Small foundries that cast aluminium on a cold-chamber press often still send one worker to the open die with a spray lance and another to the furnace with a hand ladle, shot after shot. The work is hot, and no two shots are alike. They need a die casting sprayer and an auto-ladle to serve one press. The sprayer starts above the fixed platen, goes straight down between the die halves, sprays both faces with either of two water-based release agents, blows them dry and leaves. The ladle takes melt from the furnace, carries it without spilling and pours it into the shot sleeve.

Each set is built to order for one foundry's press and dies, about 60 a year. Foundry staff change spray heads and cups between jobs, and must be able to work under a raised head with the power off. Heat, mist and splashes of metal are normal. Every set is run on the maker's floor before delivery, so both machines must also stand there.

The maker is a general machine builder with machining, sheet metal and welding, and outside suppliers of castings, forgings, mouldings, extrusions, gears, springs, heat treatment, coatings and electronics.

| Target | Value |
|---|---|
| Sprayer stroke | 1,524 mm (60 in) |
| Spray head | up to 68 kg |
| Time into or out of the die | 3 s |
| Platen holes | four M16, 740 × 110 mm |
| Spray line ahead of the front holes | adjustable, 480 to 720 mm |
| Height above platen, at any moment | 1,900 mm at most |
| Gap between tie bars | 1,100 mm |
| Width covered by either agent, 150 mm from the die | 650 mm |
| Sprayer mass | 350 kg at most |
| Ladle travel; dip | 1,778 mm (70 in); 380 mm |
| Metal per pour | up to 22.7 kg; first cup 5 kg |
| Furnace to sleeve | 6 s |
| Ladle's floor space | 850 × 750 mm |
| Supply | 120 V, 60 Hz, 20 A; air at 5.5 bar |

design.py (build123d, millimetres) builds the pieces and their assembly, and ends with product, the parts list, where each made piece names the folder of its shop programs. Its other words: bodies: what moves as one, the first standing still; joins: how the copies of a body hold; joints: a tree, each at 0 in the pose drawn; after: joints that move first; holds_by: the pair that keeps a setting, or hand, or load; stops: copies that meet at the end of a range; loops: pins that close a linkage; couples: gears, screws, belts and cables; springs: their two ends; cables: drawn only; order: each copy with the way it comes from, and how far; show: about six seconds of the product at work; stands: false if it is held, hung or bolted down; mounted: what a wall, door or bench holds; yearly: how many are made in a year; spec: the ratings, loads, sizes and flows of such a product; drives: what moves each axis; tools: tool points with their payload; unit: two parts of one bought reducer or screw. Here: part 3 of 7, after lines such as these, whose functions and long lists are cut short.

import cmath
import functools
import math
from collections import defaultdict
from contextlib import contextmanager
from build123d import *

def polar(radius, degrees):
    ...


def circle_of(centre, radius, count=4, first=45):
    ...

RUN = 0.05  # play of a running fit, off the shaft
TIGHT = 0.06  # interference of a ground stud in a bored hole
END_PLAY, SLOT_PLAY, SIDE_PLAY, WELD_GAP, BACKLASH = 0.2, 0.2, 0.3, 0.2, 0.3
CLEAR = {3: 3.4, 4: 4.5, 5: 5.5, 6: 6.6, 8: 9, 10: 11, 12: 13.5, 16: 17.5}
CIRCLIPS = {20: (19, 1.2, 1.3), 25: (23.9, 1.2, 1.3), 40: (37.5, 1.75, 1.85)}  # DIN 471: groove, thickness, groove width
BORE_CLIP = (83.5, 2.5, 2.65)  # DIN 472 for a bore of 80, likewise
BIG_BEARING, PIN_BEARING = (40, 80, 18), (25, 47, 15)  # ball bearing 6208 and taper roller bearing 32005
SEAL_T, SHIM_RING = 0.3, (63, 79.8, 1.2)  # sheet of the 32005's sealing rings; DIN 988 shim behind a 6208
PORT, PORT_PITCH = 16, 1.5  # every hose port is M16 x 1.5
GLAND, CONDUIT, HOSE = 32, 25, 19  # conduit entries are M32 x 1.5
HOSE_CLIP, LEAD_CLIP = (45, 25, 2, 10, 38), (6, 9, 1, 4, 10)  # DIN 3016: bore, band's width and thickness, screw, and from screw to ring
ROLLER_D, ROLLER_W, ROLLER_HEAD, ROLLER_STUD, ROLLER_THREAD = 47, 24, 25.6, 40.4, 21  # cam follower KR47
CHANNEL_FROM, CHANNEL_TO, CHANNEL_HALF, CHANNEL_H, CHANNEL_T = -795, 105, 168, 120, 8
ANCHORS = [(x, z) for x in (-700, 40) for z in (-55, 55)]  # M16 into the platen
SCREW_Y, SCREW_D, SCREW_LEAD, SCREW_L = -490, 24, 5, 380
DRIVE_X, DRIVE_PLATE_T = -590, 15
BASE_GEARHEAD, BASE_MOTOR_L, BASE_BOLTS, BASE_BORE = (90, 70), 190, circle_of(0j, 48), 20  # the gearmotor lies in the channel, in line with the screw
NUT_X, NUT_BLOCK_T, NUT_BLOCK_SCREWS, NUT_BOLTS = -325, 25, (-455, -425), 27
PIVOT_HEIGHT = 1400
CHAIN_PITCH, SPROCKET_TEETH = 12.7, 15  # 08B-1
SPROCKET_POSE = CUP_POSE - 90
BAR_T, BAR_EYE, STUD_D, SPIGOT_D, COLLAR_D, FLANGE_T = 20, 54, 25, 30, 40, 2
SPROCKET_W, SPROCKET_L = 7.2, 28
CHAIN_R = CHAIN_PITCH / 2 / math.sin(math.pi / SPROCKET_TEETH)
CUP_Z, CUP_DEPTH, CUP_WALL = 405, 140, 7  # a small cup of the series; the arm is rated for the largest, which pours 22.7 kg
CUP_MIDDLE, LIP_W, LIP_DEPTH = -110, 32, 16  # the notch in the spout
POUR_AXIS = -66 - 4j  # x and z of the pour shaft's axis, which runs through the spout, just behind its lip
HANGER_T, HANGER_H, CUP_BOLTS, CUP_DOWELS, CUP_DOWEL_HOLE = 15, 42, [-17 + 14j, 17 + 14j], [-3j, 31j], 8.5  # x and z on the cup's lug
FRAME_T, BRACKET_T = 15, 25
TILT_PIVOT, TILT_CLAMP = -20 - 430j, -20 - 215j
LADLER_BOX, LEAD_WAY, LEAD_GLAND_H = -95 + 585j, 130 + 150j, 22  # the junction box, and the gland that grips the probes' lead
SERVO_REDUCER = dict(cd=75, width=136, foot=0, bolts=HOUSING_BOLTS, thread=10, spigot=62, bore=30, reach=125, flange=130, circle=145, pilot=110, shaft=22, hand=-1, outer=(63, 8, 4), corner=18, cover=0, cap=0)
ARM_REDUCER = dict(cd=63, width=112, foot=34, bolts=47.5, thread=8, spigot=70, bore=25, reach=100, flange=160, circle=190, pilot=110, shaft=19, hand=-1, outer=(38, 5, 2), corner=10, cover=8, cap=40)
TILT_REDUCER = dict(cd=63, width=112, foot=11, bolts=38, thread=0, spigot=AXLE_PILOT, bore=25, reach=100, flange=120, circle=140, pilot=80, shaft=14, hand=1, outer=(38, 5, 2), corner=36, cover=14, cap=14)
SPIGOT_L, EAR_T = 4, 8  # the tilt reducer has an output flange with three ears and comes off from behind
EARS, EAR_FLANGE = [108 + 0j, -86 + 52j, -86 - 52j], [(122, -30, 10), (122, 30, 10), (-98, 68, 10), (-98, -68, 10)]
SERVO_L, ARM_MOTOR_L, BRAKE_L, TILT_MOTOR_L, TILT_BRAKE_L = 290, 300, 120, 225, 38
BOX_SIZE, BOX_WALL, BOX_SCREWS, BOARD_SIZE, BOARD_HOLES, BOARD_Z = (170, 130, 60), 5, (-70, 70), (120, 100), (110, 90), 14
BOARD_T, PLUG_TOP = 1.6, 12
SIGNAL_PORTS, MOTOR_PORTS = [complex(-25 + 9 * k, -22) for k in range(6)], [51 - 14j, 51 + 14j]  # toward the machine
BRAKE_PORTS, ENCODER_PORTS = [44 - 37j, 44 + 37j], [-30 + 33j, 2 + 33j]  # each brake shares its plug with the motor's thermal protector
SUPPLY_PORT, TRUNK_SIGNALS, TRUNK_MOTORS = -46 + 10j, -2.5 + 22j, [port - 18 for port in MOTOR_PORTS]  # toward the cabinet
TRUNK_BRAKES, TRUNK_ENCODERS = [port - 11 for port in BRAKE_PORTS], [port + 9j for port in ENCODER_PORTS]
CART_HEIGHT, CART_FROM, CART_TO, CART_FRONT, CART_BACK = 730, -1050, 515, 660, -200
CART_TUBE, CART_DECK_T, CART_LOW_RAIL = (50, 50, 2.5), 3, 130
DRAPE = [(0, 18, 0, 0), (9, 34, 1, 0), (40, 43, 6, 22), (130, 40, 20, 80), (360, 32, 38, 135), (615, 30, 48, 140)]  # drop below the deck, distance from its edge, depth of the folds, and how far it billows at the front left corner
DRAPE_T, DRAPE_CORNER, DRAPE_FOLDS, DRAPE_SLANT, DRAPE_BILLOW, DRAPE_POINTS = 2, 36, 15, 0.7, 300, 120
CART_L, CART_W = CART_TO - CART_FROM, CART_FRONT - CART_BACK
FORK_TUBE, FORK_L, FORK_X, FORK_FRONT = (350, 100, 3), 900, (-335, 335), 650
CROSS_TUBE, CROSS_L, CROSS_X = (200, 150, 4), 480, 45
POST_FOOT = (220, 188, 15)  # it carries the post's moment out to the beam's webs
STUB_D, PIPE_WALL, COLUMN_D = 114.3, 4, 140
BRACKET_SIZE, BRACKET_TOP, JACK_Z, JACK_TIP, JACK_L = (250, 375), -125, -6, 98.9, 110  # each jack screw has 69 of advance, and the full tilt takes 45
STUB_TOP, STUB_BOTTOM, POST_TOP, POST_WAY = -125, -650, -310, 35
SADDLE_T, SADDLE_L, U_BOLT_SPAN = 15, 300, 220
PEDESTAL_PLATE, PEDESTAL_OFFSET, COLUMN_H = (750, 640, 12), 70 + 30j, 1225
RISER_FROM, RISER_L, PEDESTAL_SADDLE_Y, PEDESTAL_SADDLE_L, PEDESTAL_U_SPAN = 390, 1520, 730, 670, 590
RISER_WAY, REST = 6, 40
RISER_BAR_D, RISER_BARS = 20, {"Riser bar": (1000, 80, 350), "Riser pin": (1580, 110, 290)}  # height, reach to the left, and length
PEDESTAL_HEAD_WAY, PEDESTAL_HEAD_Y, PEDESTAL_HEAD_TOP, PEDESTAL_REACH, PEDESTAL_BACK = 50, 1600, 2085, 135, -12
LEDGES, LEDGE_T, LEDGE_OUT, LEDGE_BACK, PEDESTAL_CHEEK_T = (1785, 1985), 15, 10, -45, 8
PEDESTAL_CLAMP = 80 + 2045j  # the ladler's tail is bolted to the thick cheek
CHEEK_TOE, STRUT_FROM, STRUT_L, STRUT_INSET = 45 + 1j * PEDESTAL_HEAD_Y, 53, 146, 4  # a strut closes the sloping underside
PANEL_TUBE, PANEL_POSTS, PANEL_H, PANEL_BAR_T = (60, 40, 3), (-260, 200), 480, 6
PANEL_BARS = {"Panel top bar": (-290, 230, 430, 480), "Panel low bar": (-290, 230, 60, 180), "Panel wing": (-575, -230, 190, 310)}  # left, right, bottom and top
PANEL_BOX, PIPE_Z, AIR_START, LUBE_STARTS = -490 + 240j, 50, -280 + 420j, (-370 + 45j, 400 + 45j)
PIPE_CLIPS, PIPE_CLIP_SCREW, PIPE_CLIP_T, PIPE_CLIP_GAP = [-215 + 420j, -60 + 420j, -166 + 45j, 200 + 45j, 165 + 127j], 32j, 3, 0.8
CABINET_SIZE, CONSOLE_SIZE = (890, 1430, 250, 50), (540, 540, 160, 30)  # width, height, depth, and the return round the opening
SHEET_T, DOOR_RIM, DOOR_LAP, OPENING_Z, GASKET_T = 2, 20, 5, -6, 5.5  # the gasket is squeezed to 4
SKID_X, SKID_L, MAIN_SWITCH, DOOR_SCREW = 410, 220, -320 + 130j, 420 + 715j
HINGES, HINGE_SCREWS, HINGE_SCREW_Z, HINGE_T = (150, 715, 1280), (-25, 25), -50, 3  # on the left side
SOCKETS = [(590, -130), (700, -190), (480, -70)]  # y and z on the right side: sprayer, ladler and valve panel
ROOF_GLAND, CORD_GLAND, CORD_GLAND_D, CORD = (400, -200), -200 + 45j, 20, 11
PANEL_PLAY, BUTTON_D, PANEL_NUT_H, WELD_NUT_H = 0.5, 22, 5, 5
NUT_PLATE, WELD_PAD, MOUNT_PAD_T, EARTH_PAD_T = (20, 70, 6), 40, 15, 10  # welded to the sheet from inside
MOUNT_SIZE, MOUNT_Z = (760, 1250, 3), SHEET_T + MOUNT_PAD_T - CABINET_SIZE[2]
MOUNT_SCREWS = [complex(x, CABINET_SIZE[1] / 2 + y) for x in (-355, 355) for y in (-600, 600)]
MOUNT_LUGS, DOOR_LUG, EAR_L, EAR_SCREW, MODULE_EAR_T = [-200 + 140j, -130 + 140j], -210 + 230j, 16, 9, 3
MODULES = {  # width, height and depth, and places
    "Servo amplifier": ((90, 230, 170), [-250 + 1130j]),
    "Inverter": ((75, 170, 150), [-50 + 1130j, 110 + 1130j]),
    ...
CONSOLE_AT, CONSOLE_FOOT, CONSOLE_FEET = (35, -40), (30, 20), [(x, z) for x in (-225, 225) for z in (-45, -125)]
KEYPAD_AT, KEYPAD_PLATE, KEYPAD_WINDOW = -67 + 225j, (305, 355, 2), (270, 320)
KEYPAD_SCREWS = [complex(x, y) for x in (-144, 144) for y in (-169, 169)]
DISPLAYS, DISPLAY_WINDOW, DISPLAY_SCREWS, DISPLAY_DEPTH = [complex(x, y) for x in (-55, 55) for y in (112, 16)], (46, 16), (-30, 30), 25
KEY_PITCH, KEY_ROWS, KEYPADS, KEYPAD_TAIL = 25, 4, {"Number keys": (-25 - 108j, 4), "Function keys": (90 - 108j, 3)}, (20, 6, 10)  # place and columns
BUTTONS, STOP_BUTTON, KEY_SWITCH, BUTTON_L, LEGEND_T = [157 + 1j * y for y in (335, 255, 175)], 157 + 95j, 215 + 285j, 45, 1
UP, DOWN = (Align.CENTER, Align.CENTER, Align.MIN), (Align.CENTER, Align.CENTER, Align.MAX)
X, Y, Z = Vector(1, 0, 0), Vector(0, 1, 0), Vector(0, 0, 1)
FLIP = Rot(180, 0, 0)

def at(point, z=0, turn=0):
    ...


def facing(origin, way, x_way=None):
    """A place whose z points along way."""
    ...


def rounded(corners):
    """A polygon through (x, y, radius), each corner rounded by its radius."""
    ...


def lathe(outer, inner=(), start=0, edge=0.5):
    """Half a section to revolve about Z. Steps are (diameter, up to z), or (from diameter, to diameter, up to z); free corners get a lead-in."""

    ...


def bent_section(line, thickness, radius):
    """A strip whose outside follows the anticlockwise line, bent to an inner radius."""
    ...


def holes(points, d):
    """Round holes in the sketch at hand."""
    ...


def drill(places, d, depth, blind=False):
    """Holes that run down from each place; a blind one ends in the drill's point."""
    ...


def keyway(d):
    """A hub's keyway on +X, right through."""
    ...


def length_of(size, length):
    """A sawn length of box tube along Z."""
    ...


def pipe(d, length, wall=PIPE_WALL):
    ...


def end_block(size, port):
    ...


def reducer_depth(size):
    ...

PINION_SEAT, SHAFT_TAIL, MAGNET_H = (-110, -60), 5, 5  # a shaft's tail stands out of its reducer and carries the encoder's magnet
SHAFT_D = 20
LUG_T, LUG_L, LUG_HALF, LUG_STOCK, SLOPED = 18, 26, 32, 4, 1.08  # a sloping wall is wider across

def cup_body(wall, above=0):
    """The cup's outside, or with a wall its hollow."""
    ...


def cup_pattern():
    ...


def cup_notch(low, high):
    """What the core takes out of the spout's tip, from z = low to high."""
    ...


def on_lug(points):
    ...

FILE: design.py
def make_cup():
    """It tips about its spout. It fills over the back rim, and keeps 2.35 litres, 5.6 kg of aluminium, at 22 degrees of back tilt; it is empty at 61 degrees."""
    with BuildPart() as cup:
        add(cup_pattern())
        add([cup_body(CUP_WALL, 2), cup_notch(-LIP_DEPTH, 0)], mode=Mode.SUBTRACT)
        split(bisect_by=Plane((0, LUG_L, 0), z_dir=-Y))  # the lug's face is milled
        drill(on_lug(CUP_BOLTS), 12, LUG_L + CUP_WALL)
        drill(on_lug(CUP_DOWELS), CUP_DOWEL_HOLE, 14, blind=True)
    return cup.part


def make_cup_hanger():
    """A crank on the pour shaft. Any cup of the series goes onto its two dowels, with 0.5 of play, and two bolts hold it."""
    pad = [(complex(x, z) - POUR_AXIS, r) for x, z, r in ((LUG_HALF, -LUG_T, 8), (LUG_HALF, HANGER_H, 8), (-LUG_HALF, HANGER_H, 30))]
    with BuildPart() as hanger:
        with BuildSketch():
            add(rounded([(-30, -32, 28), *[(p.real, p.imag, r) for p, r in pad], (-30, 24, 28)]))
            holes([0j], SPIGOT_D)
            holes([p - POUR_AXIS for p in CUP_BOLTS], CLEAR[12])
            holes([p - POUR_AXIS for p in CUP_DOWELS], 8)
        extrude(amount=HANGER_T)
    return hanger.part


# ---------------------------------------------------------------- Tilt bracket, shipping stand and pedestal
def make_tilt_bracket():
    wide, high = BRACKET_SIZE
    with BuildPart() as plate:
        with BuildSketch():
            add(rounded([(-wide / 2, 0, 10), (-wide / 2, 60 - high, 20), (35 - wide / 2, -high, 20), (wide / 2 - 35, -high, 20), (wide / 2, 60 - high, 20), (wide / 2, 0, 10)][::-1]))
            holes([1j * (p.imag - BRACKET_TOP) for p in (TILT_PIVOT, TILT_CLAMP)], 20)
        extrude(amount=BRACKET_T)
    return plate.part


def make_jack_lug():
    back = -FRAME_T - BRACKET_T - JACK_Z
    with BuildPart() as lug:
        with BuildSketch():
            add(rounded([(back, -22, 0), (20, -22, 8), (20, 22, 8), (back, 22, 0)]))
            holes([0], 16)
        extrude(amount=BAR_T)
    return lug.part


def make_bracket_pipe():
    with BuildPart() as tube:
        add(pipe(STUB_D, STUB_TOP - STUB_BOTTOM))
    return tube.part


def saddle(d, length, span):
    with BuildPart() as plate:
        with BuildSketch():
            RectangleRounded(d + 52, length, 8)
            holes([complex(x * (d / 2 + 6), y * span / 2) for x in (1, -1) for y in (1, -1)], CLEAR[12])
        extrude(amount=SADDLE_T)
    return plate.part


def make_bracket_saddle():
    return saddle(STUB_D, SADDLE_L, U_BOLT_SPAN)


def make_pedestal_saddle():
    return saddle(COLUMN_D, PEDESTAL_SADDLE_L, PEDESTAL_U_SPAN)


def u_leg(d):
    return d / 2 + SADDLE_T + 16


def u_bolt(d):
    """Round a pipe on the Y axis; the threaded legs point along +Z."""
    radius = d / 2 + 6
    with BuildPart() as bolt:
        with BuildLine(Plane.XZ) as path:
            Line((radius, u_leg(d)), (radius, 0))
            ThreePointArc((radius, 0), (0, -radius), (-radius, 0))
            Line((-radius, 0), (-radius, u_leg(d)))
        with BuildSketch(Plane.XY.offset(u_leg(d))):
            with Locations((radius, 0)):
                Circle(6)
        sweep(path=path.line)
    return bolt.part


def make_post_u_bolt():
    return u_bolt(STUB_D)


def make_column_u_bolt():
    return u_bolt(COLUMN_D)


def make_fork_tube():
    return length_of(FORK_TUBE, FORK_L)


def make_stand_tie():
    return length_of(CART_TUBE, FORK_X[1] - FORK_X[0] - FORK_TUBE[0])


def make_stand_beam():
    return length_of(CROSS_TUBE, CROSS_L)


def make_post_foot():
    with BuildPart() as plate:
        with BuildSketch():
            RectangleRounded(*POST_FOOT[:2], 8)
        extrude(amount=POST_FOOT[2])
    return plate.part


def make_stand_post():
    return pipe(STUB_D, PIVOT_HEIGHT + POST_TOP - FORK_TUBE[1] - CROSS_TUBE[1] - POST_FOOT[2])


def make_pedestal_plate():
    long, wide, thick = PEDESTAL_PLATE
    with BuildPart() as plate:
        with BuildSketch():
            RectangleRounded(long, wide, 10)
            with GridLocations(long - 100, wide - 100, 2, 2):
                Circle(11, mode=Mode.SUBTRACT)  # for 3/4 inch floor anchors
        extrude(amount=thick)
    return plate.part


def make_pedestal_column():
    return pipe(COLUMN_D, COLUMN_H)


def pipe_cap(d):
    with BuildPart() as cap:
        with BuildSketch():
            Circle(d / 2 - 1)
        extrude(amount=3)
    return cap.part


def make_pipe_cap():
    return pipe_cap(STUB_D)


def make_column_cap():
    return pipe_cap(COLUMN_D)


def make_saddle_rest():
    """Carries the riser while its U-bolts are slack."""
    return end_block(REST, False)


def make_pedestal_riser():
    with BuildPart() as tube:
        add(pipe(STUB_D, RISER_L))
        drill([facing((STUB_D / 2, 0, y - RISER_FROM), X) for y, _, _ in RISER_BARS.values()], RISER_BAR_D, STUB_D)
    return tube.part


def cross_bar(name):
    with BuildPart() as bar:
        Cylinder(RISER_BAR_D / 2, RISER_BARS[name][2], align=UP)
    return bar.part


def make_riser_bar():
    return cross_bar("Riser bar")


def make_riser_pin():
    return cross_bar("Riser pin")


def cranked_cheek(top):
    """Its foot lies along the riser, and slopes out to the lower ledge."""
    return rounded([(PEDESTAL_BACK, PEDESTAL_HEAD_Y, 5), (CHEEK_TOE.real, PEDESTAL_HEAD_Y, 10), (PEDESTAL_REACH, LEDGES[0], 40), (PEDESTAL_REACH, top, 3), (PEDESTAL_BACK, top, 3)])


def make_pedestal_head():
    """The thick cheek has the tilt bracket's two holes."""
    with BuildPart() as plate:
        with BuildSketch():
            add(cranked_cheek(PEDESTAL_HEAD_TOP))
            holes([PEDESTAL_CLAMP, PEDESTAL_CLAMP + TILT_PIVOT - TILT_CLAMP], 20)
        extrude(amount=BRACKET_T)
    return plate.part


def make_pedestal_cheek():
    with BuildPart() as plate:
        with BuildSketch():
            add(cranked_cheek(LEDGES[1]))
        extrude(amount=PEDESTAL_CHEEK_T)
    return plate.part


def between_cheeks(length):
    with BuildPart() as plate:
        with BuildSketch():
            Rectangle(STUB_D, length, align=(Align.CENTER, Align.MIN))
        extrude(amount=PEDESTAL_CHEEK_T)
    return plate.part


def make_pedestal_web():
    return between_cheeks(LEDGES[1] - LEDGES[0] - LEDGE_T)


def make_pedestal_strut():
    return between_cheeks(STRUT_L)


def ledge(back, over):
    """From the thick cheek at +Y across to the thin one, and over it by so much."""
    front, half = PEDESTAL_REACH + LEDGE_OUT, STUB_D / 2
    with BuildPart() as plate:
        with BuildSketch():
            add(rounded([(back, -half - over, over), (front, -half - over, 5), (front, half, 5), (back, half, 0)]))
        extrude(amount=LEDGE_T)
    return plate.part


def make_lower_ledge():
    return ledge(STUB_D / 2, 0)


def make_upper_ledge():
    return ledge(LEDGE_BACK, 2 * PEDESTAL_CHEEK_T)


def make_pedestal_gusset():
    """On the upper ledge it props the thick cheek's top."""
    high = PEDESTAL_HEAD_TOP - LEDGES[1] - LEDGE_T - 5
    with BuildPart() as plate:
        with BuildSketch():
            add(rounded([(0, 0, 0), (STUB_D - 15, 0, 0), (STUB_D - 15, 12, 3), (15, high, 3), (0, high, 0)]))
        extrude(amount=PEDESTAL_CHEEK_T)
    return plate.part


LEG = CART_TUBE[0]


def make_cart_leg():
    return length_of(CART_TUBE, CART_HEIGHT - CART_DECK_T)


def make_cart_rail():
    return length_of(CART_TUBE, CART_L - 2 * LEG)


def make_cart_cross_rail():
    return length_of(CART_TUBE, CART_W - 2 * LEG)


def make_cart_bearer():
    with BuildPart() as bar:
        with Locations((0, 0, (CART_FRONT + CART_BACK) / 2)):
            Box(50, 20, CART_W - 2 * LEG)
        drill([facing((0, 10, z), Y) for _, z in ANCHORS[:2]], 16, 20)
    return bar.part


def make_cart_deck():
    with BuildPart() as deck:
        with BuildSketch():
            with Locations(((CART_FROM + CART_TO) / 2, -(CART_FRONT + CART_BACK) / 2)):
                RectangleRounded(CART_L, CART_W, 6)
            holes([complex(x, -z) for x, z in ANCHORS], CLEAR[16])
        extrude(amount=CART_DECK_T)
    return deck.part


def drape_line(drop, out, fold, billow):
    """The cloth's line round the cart at one height; its folds run down on a slant."""
    corners = [(CART_FROM, -CART_FRONT), (CART_TO, -CART_FRONT), (CART_TO, -CART_BACK), (CART_FROM, -CART_BACK)]
    edge, points = rounded([(*p, DRAPE_CORNER) for p in corners]).outer_wire(), []
    for k in range(DRAPE_POINTS):
        turn = math.tau * (k / DRAPE_POINTS - DRAPE_SLANT * drop / edge.length)
        wave = (3 + 2 * math.sin(DRAPE_FOLDS * turn) + math.sin((DRAPE_FOLDS - 6) * turn)) / 6
        here = edge @ (k / DRAPE_POINTS)
        swell = billow * math.exp(-(((here - Vector(corners[0])).length / DRAPE_BILLOW) ** 2))
        points.append(here + (edge % (k / DRAPE_POINTS)).cross(Z) * (out + fold * wave) - X * swell)
    return Face(Wire([Edge.make_spline(points, periodic=True, parameters=list(range(DRAPE_POINTS + 1)))]))


def make_drape():
    """It lies on the deck, with a window round the sprayer's base, and hangs to a hand's width above the floor."""
    with BuildPart() as cloth:
        loft([Pos(0, 0, DRAPE_T - drop) * drape_line(drop, out + DRAPE_T, *rest) for drop, out, *rest in DRAPE], ruled=True)
        loft([Pos(0, 0, -drop) * drape_line(drop, out, *rest) for drop, out, *rest in DRAPE], ruled=True, mode=Mode.SUBTRACT)
        with BuildSketch():
            with Locations(((CHANNEL_FROM + CHANNEL_TO) / 2, 0)):
                RectangleRounded(CHANNEL_TO - CHANNEL_FROM + 8, 2 * CHANNEL_HALF + 8, 4)
        extrude(amount=DRAPE_T, mode=Mode.SUBTRACT)
    return cloth.part


# ---------------------------------------------------------------- Valve panel
def make_panel_post():
    return length_of(PANEL_TUBE, PANEL_H)


def panel_bar(name):
    """It is tapped for the pipe clips, or the junction box, that lie on it."""
    left, right, bottom, top = PANEL_BARS[name]
    screws = [p + PIPE_CLIP_SCREW for p in PIPE_CLIPS] + [PANEL_BOX + x for x in BOX_SCREWS]
    with BuildPart() as bar:
        with BuildSketch():
            add(rounded([(left, bottom, 3), (right, bottom, 3), (right, top, 3), (left, top, 3)]))
            holes([p for p in screws if bottom < p.imag < top], 6)
        extrude(amount=PANEL_BAR_T)
    return bar.part


def make_panel_top_bar():
    return panel_bar("Panel top bar")


def make_panel_low_bar():
    return panel_bar("Panel low bar")


def make_panel_wing():
    return panel_bar("Panel wing")


def board_holes():
    return [complex(x * BOARD_HOLES[0] / 2, y * BOARD_HOLES[1] / 2) for x in (1, -1) for y in (1, -1)]


def make_terminal_board():
    with BuildPart() as board:
        with BuildSketch():
            Rectangle(*BOARD_SIZE)
            holes(board_holes(), 3.2)
            holes([port + complex(3.2, y) for port in MOTOR_PORTS + TRUNK_MOTORS for y in (-10.9, 10.9)], 3)  # the motor plugs' pegs
            holes([port + complex(-1.96, y) for port in BRAKE_PORTS + TRUNK_BRAKES for y in (-7.5, 7.5)], 1.27)  # the brake plugs' pegs
        extrude(amount=BOARD_T)
    return board.part


# ---------------------------------------------------------------- Control cabinet and console
BEND = 2 * SHEET_T + 0.5  # a flat stops this far short of the bend beside it


def enclosure_wrap(size):
    """Back and sides in one, with a return at each side of the opening."""
    wide, high, deep, back = size
    side = [(wide / 2 - back, -OPENING_Z), (wide / 2, -OPENING_Z), (wide / 2, deep)]
    with BuildPart() as wrap:
        section = bent_section(side + [(-x, z) for x, z in side[::-1]], SHEET_T, SHEET_T)
        extrude(facing((0, SHEET_T, 0), Y, X) * section, high - 2 * SHEET_T, dir=Y)
    return wrap.part

def enclosure_end(size, openings=(), d=0):
    """Roof or floor: its outside lies on y = 0, and its return hangs between those of the wrap."""
    wide, _, deep, back = size
    half, front = wide / 2 - back - WELD_GAP, BEND - OPENING_Z
    with BuildPart() as end:
        section = bent_section([(0, -deep), (0, OPENING_Z), (-back, OPENING_Z)], SHEET_T, SHEET_T)
        extrude(facing((-half, 0, 0), X, Y) * section, 2 * half, dir=X)
        flat = rounded([(-wide / 2, front, 0), (wide / 2, front, 0), (wide / 2, deep, 2 * SHEET_T), (-wide / 2, deep, 2 * SHEET_T)])
        extrude(facing((0, 0, 0), Y, X) * flat, SHEET_T, dir=-Y)
        if openings:
            drill([facing((x, 0, z), Y) for x, z in openings], d, SHEET_T)
    return end.part


def enclosure_door(size):
    """A tray whose rim laps over the body."""
    x, low, top = size[0] / 2 + DOOR_LAP, -DOOR_LAP, size[1] + DOOR_LAP
    with BuildPart() as door:
        ends = bent_section([(top, -DOOR_RIM), (top, 0), (low, 0), (low, -DOOR_RIM)], SHEET_T, SHEET_T)
        extrude(facing((BEND - x, 0, 0), X, Y) * ends, 2 * (x - BEND), dir=X)
        sides = bent_section([(x, -DOOR_RIM), (x, 0), (-x, 0), (-x, -DOOR_RIM)], SHEET_T, SHEET_T)
        extrude(facing((0, low + BEND, 0), -Y, X) * sides, top - low - 2 * BEND, dir=Y)
    return door.part


SOCKET_PLACES = [facing((CABINET_SIZE[0] / 2, y, z), X, -Z) for y, z in SOCKETS]
HINGE_PLACES = [facing((-CABINET_SIZE[0] / 2, y, HINGE_SCREW_Z), -X, Z) for y in HINGES]
HINGE_HOLES = [place * Pos(0, y, 0) for place in HINGE_PLACES for y in HINGE_SCREWS]
CORD_PLACE = at(CORD_GLAND, -CABINET_SIZE[2]) * FLIP
CONSOLE_GLAND = (0, -CONSOLE_SIZE[2] / 2)
LID_INSET = CONSOLE_SIZE[3] / 2
CONSOLE_SCREWS = [complex(side * (CONSOLE_SIZE[0] / 2 - LID_INSET), y) for side in (1, -1) for y in (LID_INSET, CONSOLE_SIZE[1] - LID_INSET)]


def make_cabinet_skid():
    return length_of(CART_TUBE, SKID_L)


def make_nut_plate():
    """It backs a hinge with both its threads, and takes a screw of the door or the lid with one."""
    with BuildPart() as plate:
        with BuildSketch():
            RectangleRounded(*NUT_PLATE[:2], 3)
            holes([1j * y for y in HINGE_SCREWS], 6)
        extrude(amount=NUT_PLATE[2])
    return plate.part


def weld_pad(thick, d):
    with BuildPart() as pad:
        with BuildSketch():
            RectangleRounded(WELD_PAD, WELD_PAD, 3)
            holes([0j], d)
        extrude(amount=thick)
    return pad.part


def make_mounting_pad():
    return weld_pad(MOUNT_PAD_T, 6)


def make_earth_pad():
    return weld_pad(EARTH_PAD_T, 4)


def make_cabinet_wrap():
    with BuildPart() as wrap:
        add(enclosure_wrap(CABINET_SIZE))
        drill(SOCKET_PLACES, GLAND + PANEL_PLAY, SHEET_T)
        drill([CORD_PLACE], CORD_GLAND_D + PANEL_PLAY, SHEET_T)
        drill([*HINGE_HOLES, at(DOOR_SCREW, OPENING_Z)], CLEAR[6], SHEET_T)
    return wrap.part


def make_cabinet_floor():
    return enclosure_end(CABINET_SIZE)


def make_cabinet_roof():
    return enclosure_end(CABINET_SIZE, [ROOF_GLAND], GLAND + PANEL_PLAY)


def make_cabinet_door():
    with BuildPart() as door:
        add(enclosure_door(CABINET_SIZE))
        drill([at(MAIN_SWITCH)], BUTTON_D + PANEL_PLAY, SHEET_T)
        drill([at(DOOR_SCREW)], CLEAR[6], SHEET_T)
    return door.part


def module_screws(name):
    reach = MODULES[name][0][1] / 2 + EAR_SCREW
    return [1j * reach, -1j * reach]


def make_mounting_plate():
    with BuildPart() as plate:
        with BuildSketch():
            with Locations((0, CABINET_SIZE[1] / 2)):
                RectangleRounded(*MOUNT_SIZE[:2], 10)
            holes(MOUNT_SCREWS, CLEAR[8])  # wide, since the bosses are welded
            holes(MOUNT_LUGS + [p + screw for name, (_, places) in MODULES.items() for p in places for screw in module_screws(name)], 4)
        extrude(amount=MOUNT_SIZE[2])
    return plate.part


def make_console_wrap():
    with BuildPart() as wrap:
        add(enclosure_wrap(CONSOLE_SIZE))
        drill([at(p, OPENING_Z) for p in CONSOLE_SCREWS], CLEAR[6], SHEET_T)
    return wrap.part


def make_console_floor():
    return enclosure_end(CONSOLE_SIZE, CONSOLE_FEET, CLEAR[6])


def make_console_roof():
    return enclosure_end(CONSOLE_SIZE, [CONSOLE_GLAND], GLAND + PANEL_PLAY)


def make_console_lid():
    with BuildPart() as lid:
        add(enclosure_door(CONSOLE_SIZE))
        with BuildSketch():
            with Locations(at(KEYPAD_AT)):
                RectangleRounded(*KEYPAD_WINDOW, 5)
        extrude(amount=-SHEET_T, mode=Mode.SUBTRACT)
        drill([at(KEYPAD_AT + p) for p in KEYPAD_SCREWS], CLEAR[4], SHEET_T)
        drill([at(p) for p in (*BUTTONS, STOP_BUTTON, KEY_SWITCH)], BUTTON_D + PANEL_PLAY, SHEET_T)
        drill([at(p) for p in CONSOLE_SCREWS], CLEAR[6], SHEET_T)
    return lid.part


def make_keypad_plate():
    with BuildPart() as plate:
        with BuildSketch():
            RectangleRounded(*KEYPAD_PLATE[:2], 5)
            with Locations([at(p) for p in DISPLAYS]):
                RectangleRounded(DISPLAY_WINDOW[0] + PANEL_PLAY, DISPLAY_WINDOW[1] + PANEL_PLAY, 1.5, mode=Mode.SUBTRACT)
            with Locations([at(p) for p, _ in KEYPADS.values()]):
                RectangleRounded(KEYPAD_TAIL[0] + 6, KEYPAD_TAIL[1] + 6, 3, mode=Mode.SUBTRACT)
            holes([p + x for p in DISPLAYS for x in DISPLAY_SCREWS], CLEAR[3])
            holes(KEYPAD_SCREWS, CLEAR[4])
        extrude(amount=KEYPAD_PLATE[2])
    return plate.part


# ---------------------------------------------------------------- Standard parts
CAP_HEADS = {3: (5.5, 2.5), 4: (7, 3), 5: (8.5, 4), 6: (10, 5), 8: (13, 6), 10: (16, 8), 12: (18, 10), 16: (24, 14)}  # diameter, socket
BUTTON_HEADS = {4: (7.6, 2.2, 2.5), 5: (9.5, 2.75, 3), 6: (10.5, 3.3, 4), 8: (14, 4.4, 5), 10: (17.5, 5.5, 6)}  # diameter, height, socket
SPANNERS = {4: 7, 10: 16, 12: 18, 16: 24, 20: 30}
NUT_HEIGHTS, LOCKNUT_HEIGHTS = {12: 10.8, 16: 14.8}, {4: (3.2, 5), 10: (8.4, 11.4), 16: (14.8, 19.6), 20: (18, 24)}
WASHERS = {8: (8.4, 24, 2), 12: (13, 30, 6), 20: (21, 37, 3)}
LOCK_WASHERS = {4: (4.3, 7, 0.5), 5: (5.3, 9, 0.6), 6: (6.4, 10, 0.7), 8: (8.4, 13, 0.8), 10: (10.5, 16, 1), 12: (13, 18, 1.1), 16: (17, 24, 1.3)}  # serrated discs, pressed flat: bore, outside and thickness


def hexagon(across, z=0):
    return Face(Wire.make_polygon([(p.real, p.imag, z) for p in circle_of(0j, across / math.sqrt(3), 6, 0)]))


def make_cap_screw(d, length):
    head, socket = CAP_HEADS[d]
    with BuildPart() as screw:
        revolve(lathe([(d, 0), (head, d)], start=-length, edge=0.06 * d), Axis.Z)
        extrude(hexagon(socket, 0.45 * d), d, mode=Mode.SUBTRACT)
    return screw.part


def make_button_screw(d, length):
    head, high, socket = BUTTON_HEADS[d]
    with BuildPart() as screw:
        revolve(lathe([(d, 0), (head, 0.15 * high), (head, 0.9 * head, 0.4 * high), (0.9 * head, 0.5 * head, high)], start=-length, edge=0.06 * d), Axis.Z)
        extrude(hexagon(socket, 0.4 * high), high, mode=Mode.SUBTRACT)
    return screw.part


def make_hex_bolt(d, length):
    with BuildPart() as bolt:
        revolve(lathe([(d, 0)], start=-length, edge=0), Axis.Z)
        extrude(hexagon(SPANNERS[d]), 0.625 * d)
    return bolt.part


def make_set_screw(d, length):
    with BuildPart() as screw:
        revolve(lathe([(d, 0)], start=-length), Axis.Z)
        extrude(hexagon(d / 2, -0.4 * length), length, mode=Mode.SUBTRACT)
    return screw.part


def make_nut(d, high=None):
    with BuildPart() as nut:
        extrude(hexagon(SPANNERS[d]), high or NUT_HEIGHTS[d])
        Cylinder(d / 2, 60, mode=Mode.SUBTRACT)
    return nut.part


def make_locknut(d):
    metal, high = LOCKNUT_HEIGHTS[d]
    with BuildPart() as nut:
        add(make_nut(d, metal))
        revolve(lathe([(0.94 * SPANNERS[d], 0.8 * SPANNERS[d], high)], [(d, high)], start=metal, edge=0), Axis.Z)
    return nut.part


def make_washer(d, sizes=WASHERS):
    bore, outside, thick = sizes[d]
    return pipe(outside, thick, (outside - bore) / 2)


def make_dowel(d, length):
    with BuildPart() as pin:
        revolve(lathe([(d, length)], edge=d / 10), Axis.Z)
    return pin.part


def make_circlip(d):
    groove, thick, _ = CIRCLIPS[d]
    with BuildPart() as clip:
        with BuildSketch():
            with Locations((0, 0.024 * d)):
                Circle(groove / 2 + 0.096 * d)
            with Locations((0, -groove / 2 - 0.06 * d)):
                RectangleRounded(0.5 * d, 0.18 * d, 1)
            Circle(groove / 2, mode=Mode.SUBTRACT)
            Rectangle(0.17 * d, d, align=(Align.CENTER, Align.MAX), mode=Mode.SUBTRACT)
            holes([complex(side * 0.165 * d, -groove / 2 - 0.06 * d) for side in (1, -1)], 2)
        extrude(amount=thick)
    return clip.part


def make_bore_circlip():
    groove, thick, _ = BORE_CLIP
    with BuildPart() as clip:
        with BuildSketch():
            Circle(groove / 2)
            holes([-1.5j], groove - 11)
            with Locations((0, 4.5 - groove / 2 + 1.5)):
                RectangleRounded(30, 6, 2)
            Rectangle(14, groove, align=(Align.CENTER, Align.MAX), mode=Mode.SUBTRACT)
            holes([complex(side * 11, 6 - groove / 2) for side in (1, -1)], 2.5)
        extrude(amount=thick)
    return clip.part


def make_shim_ring():
    bore, outside, thick = SHIM_RING
    return pipe(outside, thick, (outside - bore) / 2)


def make_key(width, high, length):
    with BuildPart() as key:
        with BuildSketch():
            SlotOverall(length, width)
        extrude(amount=high)
    return key.part


def make_square_key(width, high, length):
    with BuildPart() as key:
        Box(length, width, high, align=UP)
    return key.part


def make_o_ring(bore, cord):
    with BuildPart() as ring:
        Torus((bore + cord) / 2, cord / 2)
    return ring.part


def race_d(size):
    return size[0] + round(0.32 * (size[1] - size[0]))


def make_inner_ring(size):
    return pipe(race_d(size), size[2], (race_d(size) - size[0]) / 2)


def make_outer_ring(size):
    with BuildPart() as ring:
        revolve(lathe([(size[1], size[2])], [(race_d(size) + 0.4, size[2])], edge=0.3), Axis.Z)
    return ring.part


TAPER_RACE = (37.5, 44, 11.5)  # from one diameter to the other, over the outer ring's width; its back lies on z = 0


def make_taper_outer_ring():
    with BuildPart() as ring:
        revolve(lathe([(PIN_BEARING[1], TAPER_RACE[2])], [TAPER_RACE], edge=0.3), Axis.Z)
    return ring.part


def make_taper_inner_ring():
    small, large, wide = TAPER_RACE
    with BuildPart() as ring:
        revolve(lathe([(small - 0.1, large - 0.1, wide), (large - 0.1, PIN_BEARING[2] - 1), (35, PIN_BEARING[2])], [(PIN_BEARING[0], PIN_BEARING[2])], edge=0), Axis.Z)
    return ring.part


def make_seal_ring():
    """It lies on the inner ring; its lip runs on the outer ring's face and keeps the grease in."""
    lip = TAPER_RACE[2] - PIN_BEARING[2] + RUN
    with BuildPart() as ring:
        revolve(lathe([(45.6, SEAL_T)], [(45.6 - 2 * SEAL_T, 0), (PIN_BEARING[0] + 0.1, SEAL_T)], start=lip, edge=0), Axis.Z)
    return ring.part


def make_bush(bore, outside, length):
    """Its flange lies from z = 0 up."""
    with BuildPart() as bush:
        revolve(lathe([(outside, 0), (outside + 8, FLANGE_T)], [(bore, FLANGE_T)], start=-length, edge=0.3), Axis.Z)
    return bush.part


def make_cam_follower():
    with BuildPart() as roller:
        face = (ROLLER_HEAD - ROLLER_W) / 2
        revolve(lathe([(20, 0), (37, face), (ROLLER_D, face + ROLLER_W), (37, ROLLER_HEAD)], start=-ROLLER_STUD), Axis.Z)
        extrude(hexagon(10, ROLLER_HEAD - 7), 10, mode=Mode.SUBTRACT)
    return roller.part


ROLLER_08B, PLATE_08B, INSIDE_08B, ACROSS_08B = 8.51, 11.8, 7.75, 14.5


def make_sprocket():
    """A gap and the keyway lie on +X; the hub points up."""
    with BuildPart() as sprocket:
        with BuildSketch(Plane.XY.offset(-SPROCKET_W / 2)):
            Circle(33)
            with PolarLocations(CHAIN_R, SPROCKET_TEETH):
                Circle(ROLLER_08B / 2 + 0.05, mode=Mode.SUBTRACT)
                Polygon((-1.6, -4), (4, -6), (4, 6), (-1.6, 4), align=None, mode=Mode.SUBTRACT)
        extrude(amount=SPROCKET_W)
        revolve(lathe([(45, SPROCKET_L - SPROCKET_W / 2)]), Axis.Z)
        Cylinder(SHAFT_D / 2, 100, mode=Mode.SUBTRACT)
        keyway(SHAFT_D)
    return sprocket.part


def make_chain(span, way):
    """Round two sprockets, span apart along X, for an arm that points that way. A turnbuckle in each run sets tension and level, and never nears a sprocket."""
    step = 360 / SPROCKET_TEETH
    first = (SPROCKET_POSE - way + 90) % step
    rollers = [span + polar(CHAIN_R, a - 90) for a in (first + k * step for k in range(SPROCKET_TEETH)) if a < 180]
    rollers += [polar(CHAIN_R, a - 90) for a in (first + k * step for k in range(SPROCKET_TEETH)) if a >= 180]
    for side, lead in ((-1, first / step), (1, (180 - first) % step / step)):
        rollers += [complex(x, side * CHAIN_R) for x in ((lead + k) * CHAIN_PITCH for k in range(round(span / CHAIN_PITCH)))]
    with BuildPart() as chain:
        for side in (1, -1):
            with BuildSketch(Plane.XY.offset(side * INSIDE_08B / 2)):
                with Locations((span / 2, 0)):
                    SlotCenterToCenter(span, 2 * CHAIN_R + PLATE_08B)
                    SlotCenterToCenter(span, 2 * CHAIN_R - PLATE_08B, mode=Mode.SUBTRACT)
            extrude(amount=side * (ACROSS_08B - INSIDE_08B) / 2)
        with Locations([at(p) for p in rollers]):
            Cylinder(ROLLER_08B / 2, INSIDE_08B)
        with Locations([facing((span / 2, side * CHAIN_R, 0), X, Y) for side in (1, -1)]):
            Box(PLATE_08B, ACROSS_08B, 100)
            Box(20, 20, 70, mode=Mode.SUBTRACT)
            Cylinder(4, 70)
            add(Solid.extrude(hexagon(13, -22), Z * 44))
    return chain.part


# ---------------------------------------------------------------- Reducers, motors and cylinder
FLANGE_PLATE, MOTOR_FLANGE_T, PILOT_H, MOTOR_SHAFT_L = 14, 12, 3, 40


def motor_face(size):
    """On a reducer: z runs out along the worm, y toward the mounting face."""
    return facing((size["hand"] * size["cd"], size["reach"], size["foot"] + size["width"] / 2), Y, X)


def flange_holes(size):
    return circle_of(0j, size["circle"] / 2)


def outer_holes(size):
    radius, _, count = size["outer"]
    return circle_of(0j, radius, count, 45)


def worm_wheel(size, play=0, start=0):
    middle, hub = size["foot"] + size["width"] / 2, size["bore"] + 16 + 2 * play
    return lathe([(hub, middle - 14 - play), (1.44 * size["cd"] + 2 * play, middle + 14 + play), (hub, reducer_depth(size))], start=start, edge=0)


def make_reducer_case(size):
    half, foot, depth = size["cd"] + 11, size["foot"], reducer_depth(size)
    with BuildPart() as case:
        with BuildSketch(Plane.XY.offset(foot)):
            RectangleRounded(2 * half, 2 * half, size["corner"])
        extrude(amount=size["width"] - size["cover"])
        if size["cover"]:
            add(reducer_trim(size))
            revolve(lathe([(2 * half - 14, depth)], start=depth - size["cover"] - 1, edge=2), Axis.Z)  # bearing cover
            for p in circle_of(0j, half - 17, 6, 0):
                extrude(at(p) * hexagon(10, depth), 4, dir=Z)
            with Locations(facing((-size["hand"] * half / 3, half, foot + size["width"] / 2), Y)):
                Cylinder(8, 9, align=UP)  # breather
        Cylinder(size["bolts"] + 10, foot + 1, align=UP)
        with Locations(motor_face(size)):
            with Locations((0, 0, -FLANGE_PLATE)):
                Cylinder(0.55 * size["cd"], size["reach"] + half - FLANGE_PLATE, align=DOWN)
            Box(size["flange"], size["flange"], FLANGE_PLATE, align=DOWN)
        with Locations([(-size["hand"] * half, 0, foot + size["width"] * k / 6) for k in range(1, 6)]):
            Box(10, half, 8, mode=Mode.SUBTRACT)  # cooling ribs
        revolve(lathe([(size["spigot"] - RUN, 1)], start=-SPIGOT_L), Axis.Z)
        if size["thread"]:
            drill([FLIP * at(p) for p in circle_of(0j, size["bolts"])], size["thread"], 20)
        else:
            with BuildSketch():
                add(rounded(EAR_FLANGE))
                holes(EARS, CLEAR[8])
            extrude(amount=EAR_T)
        revolve(worm_wheel(size, RUN, -SPIGOT_L), Axis.Z, mode=Mode.SUBTRACT)
        drill([motor_face(size)], 0.56 * size["cd"] - 2 + 2 * RUN, size["reach"] + 0.8 * size["cd"] + RUN)
        drill([motor_face(size)], size["pilot"], PILOT_H + 0.5)
        drill([motor_face(size) * at(p) for p in flange_holes(size)], 8, FLANGE_PLATE + 3)
        drill([at(p, depth) for p in outer_holes(size)], size["outer"][1], 18)
    return case.part


def reducer_trim(size):
    """The bell under the motor, and the bolted cap on the worm's far end."""
    barrel, end = 1.1 * size["cd"], -size["reach"] - size["cd"] - 11
    with BuildPart() as trim:
        revolve(lathe([(barrel, size["flange"] - 24, -FLANGE_PLATE)], start=-FLANGE_PLATE - 34, edge=0), Axis.Z)
        revolve(lathe([(barrel - 32, end - 6), (barrel + 6, end + 8)], start=end - size["cap"], edge=1.5), Axis.Z)
        for p in circle_of(0j, barrel / 2 - 6):
            extrude(at(p) * hexagon(10, end - 6), 4, dir=-Z)
    return motor_face(size) * trim.part


def make_reducer_wheel(size):
    with BuildPart() as wheel:
        revolve(worm_wheel(size), Axis.Z)
        Cylinder(size["bore"] / 2, 600, mode=Mode.SUBTRACT)
        keyway(size["bore"])
    return wheel.part


def shaft_key(size, play=0):
    with BuildPart() as key:
        Box(size["shaft"] / 2 + 2 + play, size["shaft"] // 3.4 + play, MOTOR_SHAFT_L + play, align=(Align.MIN, Align.CENTER, Align.MAX))
    return key.part


def make_reducer_worm(size):
    with BuildPart() as shaft:
        revolve(lathe([(0.56 * size["cd"] - 2, -PILOT_H - 1)], start=-size["reach"] - 0.8 * size["cd"], edge=0), Axis.Z)
        drill([Pos()], size["shaft"], MOTOR_SHAFT_L + 2)
        add(shaft_key(size, 0.02), mode=Mode.SUBTRACT)
    return shaft.part


def rotor_body(size, play=0):
    return lathe([(size["shaft"] + 2 * play, 5 - play), (size["shaft"] + 30 + 2 * play, 140 + play)], start=-MOTOR_SHAFT_L, edge=0)


def make_rotor(size):
    with BuildPart() as rotor:
        add(shaft_key(size))
        with Locations((0, 0, -PILOT_H - 2)):
            Box(60, 60, 10, align=UP, mode=Mode.SUBTRACT)
        revolve(rotor_body(size), Axis.Z)
    return rotor.part


def motor_flange(size):
    """The flange, its pilot and its holes."""
    with BuildPart() as flange:
        with BuildSketch():
            RectangleRounded(size["flange"], size["flange"], 8)
            holes(flange_holes(size), CLEAR[8])
        extrude(amount=MOTOR_FLANGE_T)
        Cylinder(size["pilot"] / 2 - 0.02, PILOT_H, align=DOWN)
    return flange.part


SERVO_PLUGS = [(-8, 70, 255), (-8, 70, 279)]  # power and brake; encoder


def make_servo():
    size = SERVO_REDUCER
    with BuildPart() as servo:
        add(motor_flange(size))
        with BuildSketch():
            Rectangle(size["flange"], size["flange"])
            with Locations([at(p * 1.2) for p in flange_holes(size)]):
                RectangleRounded(44, 44, 10, mode=Mode.SUBTRACT)
        extrude(amount=SERVO_L - 50)
        revolve(lathe([(100, SERVO_L)], edge=3), Axis.Z)
        with Locations(*SERVO_PLUGS):
            Box(32, 36, 20, align=(Align.MIN, Align.MAX, Align.CENTER))
            Box(32, 7, 20, align=(Align.MIN, Align.MIN, Align.CENTER))
        revolve(rotor_body(size, RUN), Axis.Z, mode=Mode.SUBTRACT)
    return servo.part


TERMINAL_BOX, TERMINAL_Z = (76, 32, 80), 75


def make_arm_motor():
    size = ARM_REDUCER
    radius = size["flange"] / 2
    with BuildPart() as motor:
        add(motor_flange(size))
        revolve(lathe([(2 * radius - 16, ARM_MOTOR_L - 80), (2 * radius, ARM_MOTOR_L)], edge=3), Axis.Z)
        with Locations((0, 0, 30)), PolarLocations(radius - 5, 24):
            Box(9, 3, ARM_MOTOR_L - 100, align=UP)
        with Locations((0, -radius + 10, TERMINAL_Z)):
            Box(TERMINAL_BOX[0], TERMINAL_BOX[1] + 10, TERMINAL_BOX[2], align=(Align.CENTER, Align.MAX, Align.CENTER))
        revolve(rotor_body(size, RUN), Axis.Z, mode=Mode.SUBTRACT)
    return motor.part


TILT_MOTOR_D, TILT_TERMINAL = 120, Pos(72, 0, 165)


def make_tilt_motor():
    """A smooth steel barrel between two end shields, with its terminal box on the side."""
    size, d = TILT_REDUCER, TILT_MOTOR_D
    with BuildPart() as motor:
        add(motor_flange(size))
        revolve(lathe([(d - 16, 24), (d - 16, d, 36), (d, 46), (d - 3, TILT_MOTOR_L - 22), (d, TILT_MOTOR_L)], edge=0), Axis.Z)
        with BuildSketch(Plane(TILT_TERMINAL)):
            with Locations((-6, 0)):
                RectangleRounded(40, 56, 6)
        extrude(amount=-64)
        revolve(rotor_body(size, RUN), Axis.Z, mode=Mode.SUBTRACT)
    return motor.part


def make_tilt_brake():
    d = TILT_MOTOR_D + 4
    with BuildPart() as brake:
        revolve(lathe([(d, TILT_BRAKE_L - 10), (d, d - 14, TILT_BRAKE_L - 4), (30, TILT_BRAKE_L)], edge=0), Axis.Z)
    return brake.part


def make_arm_brake():
    d = ARM_REDUCER["flange"]
    with BuildPart() as brake:
        revolve(lathe([(d - 2, 62), (d - 6, 70), (d - 2, BRAKE_L - 10), (d - 2, d - 16, BRAKE_L)], edge=0), Axis.Z)
    return brake.part


BASE_HUB_L, BASE_PIN_Z = 40, -28


def base_hub(play=0, start=0):
    return lathe([(BASE_BORE + 16 + 2 * play, 20 - play), (60 + 2 * play, 50 + play)], start=start, edge=0)


def make_base_gearmotor():
    across, long = BASE_GEARHEAD
    with BuildPart() as motor:
        with BuildSketch():
            RectangleRounded(across, across, 8)
        extrude(amount=long)
        revolve(lathe([(across - 4, BASE_MOTOR_L - 30), (across - 2, BASE_MOTOR_L)], edge=2), Axis.Z)
        revolve(base_hub(RUN), Axis.Z, mode=Mode.SUBTRACT)
        drill([FLIP * at(p) for p in BASE_BOLTS], 8, 20)
    return motor.part


def make_base_output():
    with BuildPart() as output:
        revolve(base_hub(start=-BASE_HUB_L), Axis.Z)
        drill([Pos(0, 0, -BASE_HUB_L) * FLIP], BASE_BORE, BASE_HUB_L)
        drill([facing((0, 30, BASE_PIN_Z), Y)], 6, 60)
    return output.part


def make_lead_screw():
    with BuildPart() as screw:
        revolve(lathe([(SCREW_D, -BASE_HUB_L), (BASE_BORE, -1)], start=-SCREW_L - DRIVE_PLATE_T), Axis.Z)
        drill([facing((0, 30, BASE_PIN_Z), Y)], 6, 60)
    return screw.part


NUT_FLANGE_T = 12


def make_lead_nut():
    with BuildPart() as nut:
        revolve(lathe([(39.5, 0), (72, NUT_FLANGE_T)], [(SCREW_D + 0.1, NUT_FLANGE_T)], start=-38), Axis.Z)
        drill([at(p, NUT_FLANGE_T) for p in circle_of(0j, NUT_BOLTS, 2, 0)], CLEAR[8], NUT_FLANGE_T)
    return nut.part


BARREL, BARREL_FROM, BARREL_TO, ROD_L, EYE_W = 93, 38, 335, 320, 28
CYLINDER_PORT = facing((BARREL_TO - 17, BARREL / 2, 0), Y)


def make_cylinder_barrel():
    with BuildPart() as barrel:
        for start, end, size in ((BARREL_FROM, BARREL_FROM + 34, BARREL), (BARREL_FROM, BARREL_TO, BARREL - 5), (BARREL_TO - 34, BARREL_TO, BARREL)):
            with BuildSketch(Plane.YZ.offset(start)):
                RectangleRounded(size, size, 12)
            extrude(amount=end - start)
        with BuildSketch():
            SlotCenterPoint((30, 0), (0, 0), 48)
            holes([0j], STUD_D)
        extrude(amount=EYE_W / 2, both=True)
        with Locations(facing((BARREL_TO, 0, 0), X)):
            Cylinder(STUD_D / 2 + RUN, 260, align=DOWN, mode=Mode.SUBTRACT)
        add(tail_at(CYLINDER_PORT))
    return barrel.part


def make_cylinder_rod():
    with BuildPart() as rod:
        with Locations(facing((-ROD_L, 0, 0), X)):
            Cylinder(STUD_D / 2, ROD_L - 18, align=UP)
        Cylinder(24, EYE_W)
        Cylinder(STUD_D / 2, EYE_W, mode=Mode.SUBTRACT)
    return rod.part


# ---------------------------------------------------------------- Sensors, boxes and fluid parts
SWITCH_L, SWITCH_REACH, ENCODER_H, ENCODER_EAR_T = 48, 36.5, 42, 4


def make_proximity_switch():
    with BuildPart() as switch:
        revolve(lathe([(8, SWITCH_L - SWITCH_REACH)], start=-SWITCH_REACH, edge=0.3), Axis.Z)
        extrude(hexagon(13), 4)
    return switch.part


def make_encoder():
    with BuildPart() as encoder:
        with BuildSketch():
            SlotOverall(90, 30, rotation=45)
            holes(outer_holes(ARM_REDUCER), CLEAR[5])
        extrude(amount=ENCODER_EAR_T)
        revolve(lathe([(58, ENCODER_H)], edge=2), Axis.Z)
        drill([FLIP], 46, SHAFT_TAIL + MAGNET_H + 1)
    return encoder.part


def make_encoder_magnet():
    with BuildPart() as magnet:
        revolve(lathe([(6, 0)], start=-9, edge=0.4), Axis.Z)
        extrude(hexagon(13), MAGNET_H)
    return magnet.part


LID_T, GLAND_Z, GLAND_X, GLAND_H = 6, 30, (-40, 40), 34
LID_SCREWS = [complex(x * (BOX_SIZE[0] / 2 - 9), y * (BOX_SIZE[1] / 2 - 9)) for x in (1, -1) for y in (1, -1)]
BOX_RIM, EARTH_STUD, LUG_THICK = BOX_SIZE[2] - LID_T, -70 - 16j, 0.8
MOTOR_STUDS = [70 - 16j, 70 + 30j]  # each motor lead's earth core has a stud of its own


def gland_places():
    return [facing((x, -BOX_SIZE[1] / 2, GLAND_Z), -Y, X) for x in GLAND_X]


def make_junction_box():
    long, wide, _ = BOX_SIZE
    with BuildPart() as box:
        with BuildSketch():
            RectangleRounded(long, wide, 8)
        extrude(amount=BOX_RIM)
        with BuildSketch(Plane.XY.offset(BOX_WALL)):
            Rectangle(long - 2 * BOX_WALL, wide - 2 * BOX_WALL)
            holes(LID_SCREWS, 14)
        extrude(amount=BOX_RIM, mode=Mode.SUBTRACT)
        with Locations([at(p) for p in board_holes()]):
            Cylinder(3.5, BOARD_Z, align=UP)
        with Locations([at(p) for p in (EARTH_STUD, *MOTOR_STUDS)]):
            Cylinder(5, BOARD_Z, align=UP)
        drill([at(p, BOARD_Z) for p in (EARTH_STUD, *MOTOR_STUDS)], 4, 10)
        drill([at(p, BOARD_Z) for p in board_holes()], 3, 9)
        drill([at(p, BOX_RIM) for p in LID_SCREWS], 4, 14)
        drill([Pos(x, 0, BOX_WALL) for x in BOX_SCREWS], CLEAR[6], BOX_WALL)
        drill(gland_places(), GLAND, BOX_WALL)
    return box.part


def make_earth_lug():
    with BuildPart() as lug:
        with BuildSketch():
            Circle(4)
            Rectangle(4, 8, align=(Align.CENTER, Align.MAX))
            holes([0j], 4.3)
        extrude(amount=LUG_THICK)
        with Locations(facing((0, -6, 2.2), -Y)):
            Cylinder(2.2, 8, align=UP)
    return lug.part


def make_box_lid():
    with BuildPart() as lid:
        with BuildSketch():
            RectangleRounded(*BOX_SIZE[:2], 8)
        extrude(amount=LID_T)
        fillet(lid.edges().group_by(Axis.Z)[-1], 3)
        drill([at(p, LID_T) for p in LID_SCREWS], CLEAR[4], LID_T)
    return lid.part


def make_conduit_gland():
    with BuildPart() as gland:
        revolve(lathe([(GLAND, 12), (37, GLAND_H - 6), (37, 30, GLAND_H)], start=-8), Axis.Z)
        extrude(hexagon(38), 8)
        Cylinder(CONDUIT / 2 + 0.25, 100, mode=Mode.SUBTRACT)
    return gland.part


def make_lead_gland():
    with BuildPart() as gland:
        revolve(lathe([(PORT, 7), (19, LEAD_GLAND_H - 4), (19, 13, LEAD_GLAND_H)], start=-8), Axis.Z)
        extrude(hexagon(20), 5)
        Cylinder(LEAD_CLIP[0] / 2 + 0.1, 100, mode=Mode.SUBTRACT)
    return gland.part


SOCKET_D, SOCKET_FLANGE, SOCKET_NOSE = 44, 5, 23
TRUNK_TAIL, ELBOW_MOUTH = facing((0, -75, 58), -Y), facing((58, 0, 30), X)


def make_trunk_socket():
    with BuildPart() as socket:
        revolve(lathe([(GLAND, 0), (52, SOCKET_FLANGE), (SOCKET_D, SOCKET_NOSE)], start=-10), Axis.Z)
    return socket.part


def make_trunk_plug():
    """A right-angled plug; its ring is screwed onto the socket."""
    with BuildPart() as plug:
        revolve(lathe([(56, 34), (46, 58)], [(SOCKET_D, SOCKET_NOSE), (0, 58)], start=8, edge=1), Axis.Z)
        with Locations(TRUNK_TAIL):
            Cylinder(18, 30, align=DOWN)
            Cylinder(16, -TRUNK_TAIL.position.Y, align=DOWN)
        revolve(lathe([(46, 72), (46, 32, 80)], start=58, edge=0), Axis.Z)
    return plug.part


def make_conduit_elbow():
    with BuildPart() as elbow:
        revolve(lathe([(GLAND, 1), (36, 44), (36, 26, 50)], start=-8), Axis.Z)
        extrude(hexagon(38), 8)
        with Locations(ELBOW_MOUTH):
            Cylinder(15, ELBOW_MOUTH.position.X, align=DOWN)
            Cylinder(18.5, 24, align=DOWN)
    return elbow.part


def make_cord_gland():
    with BuildPart() as gland:
        revolve(lathe([(CORD_GLAND_D, 7), (23, LEAD_GLAND_H), (23, 16, LEAD_GLAND_H + 4)], start=-8), Axis.Z)
        extrude(hexagon(24), 5)
        Cylinder(CORD / 2 + 0.1, 100, mode=Mode.SUBTRACT)
    return gland.part


MAINS_PLUG_D = 38


def make_mains_plug():
    """NEMA 5-20P."""
    with BuildPart() as plug:
        revolve(lathe([(20, MAINS_PLUG_D, 22), (MAINS_PLUG_D, 65)], edge=1), Axis.Z)
        with Locations((-6.35, -3, 65), Pos(6.35, -3, 65) * Rot(0, 0, 90)):
            Box(1.5, 6.4, 16, align=UP)
        with Locations((0, 9, 65)):
            Cylinder(2.4, 20, align=UP)
    return plug.part


def make_panel_nut(d):
    with BuildPart() as nut:
        extrude(hexagon(d + 6), PANEL_NUT_H)
        Cylinder(d / 2, 60, mode=Mode.SUBTRACT)
    return nut.part


def make_weld_nut():
    with BuildPart() as nut:
        extrude(hexagon(11), WELD_NUT_H)
        Cylinder(3, 60, mode=Mode.SUBTRACT)
    return nut.part


def make_door_hinge():
    with BuildPart() as hinge:
        with Locations(facing((-3, 0, -6), Y)):
            Cylinder(6, 80)
        with Locations((0, 0, -6)):
            Box(HINGE_T, 80, 20, align=(Align.MAX, Align.CENTER, Align.MIN))
        with Locations((DOOR_LAP, 0, -6)):
            Box(HINGE_T, 80, 38, align=(Align.MAX, Align.CENTER, Align.MAX))
        drill([facing((DOOR_LAP, y, HINGE_SCREW_Z + DOOR_RIM), X) for y in HINGE_SCREWS], CLEAR[6], HINGE_T)
    return hinge.part


def make_door_screw():
    with BuildPart() as screw:
        revolve(lathe([(6, 0), (26, 3), (20, 12)], start=-16), Axis.Z)
        with Locations((0, 0, 12)):
            Box(30, 2.5, 3, align=DOWN, mode=Mode.SUBTRACT)
    return screw.part


def make_gasket(size, screws):
    wide, high, _, back = size
    with BuildPart() as gasket:
        with BuildSketch():
            with Locations((0, high / 2)):
                Rectangle(wide - 14, high - 14)
                Rectangle(wide - 2 * back + 6, high - 2 * back + 6, mode=Mode.SUBTRACT)
            holes(screws, 8)
        extrude(amount=-GASKET_T)
    return gasket.part


def make_module(name):
    """A unit for a mounting plate, with an ear and terminals at its top and its bottom."""
    wide, high, deep = MODULES[name][0]
    with BuildPart() as module:
        with BuildSketch():
            RectangleRounded(wide, high + 2 * EAR_L, 4)
            holes(module_screws(name), CLEAR[4])
        extrude(amount=MODULE_EAR_T)
        Box(wide, high, deep - 12, align=UP)
        with BuildSketch():
            RectangleRounded(wide - 6, high / 2, 3)
        extrude(amount=deep)
    return module.part


SWITCH_BODY, SPINDLE, KNOB_Z = (48, 48, 60), (6, 22), 12


def make_main_switch():
    """z = 0 lies on the inside of the door."""
    with BuildPart() as switch:
        Box(*SWITCH_BODY, align=DOWN)
        revolve(lathe([(BUTTON_D, 10), SPINDLE]), Axis.Z)
    return switch.part


def make_switch_knob():
    with BuildPart() as knob:
        revolve(lathe([(34, 5), (34, 26, 9)]), Axis.Z)
        with BuildSketch():
            SlotOverall(44, 12)
        extrude(amount=22)
        drill([FLIP], SPINDLE[0] - TIGHT, SPINDLE[1] - KNOB_Z)
    return knob.part


def panel_button(*head):
    with BuildPart() as button:
        revolve(lathe([(BUTTON_D - 2, -18), (BUTTON_D, 0), *head], start=-BUTTON_L, edge=0.8), Axis.Z)
    return button.part


def make_push_button():
    return panel_button((32, 8), (22, 12))


def make_stop_button():
    return panel_button((30, 8), (20, 16), (40, 24), (40, 28, 30))


def make_key_switch():
    with BuildPart() as switch:
        add(panel_button((28, 4), (18, 8)))
        with Locations((0, 0, 8)):
            Box(2, 9, 7, align=DOWN, mode=Mode.SUBTRACT)
    return switch.part


def make_legend_plate():
    with BuildPart() as plate:
        with BuildSketch():
            add(rounded([(-21, -21, 14), (21, -21, 14), (29, 30, 4), (-29, 30, 4)]))
            holes([0j], BUTTON_D + PANEL_PLAY)
        extrude(amount=LEGEND_T)
    return plate.part
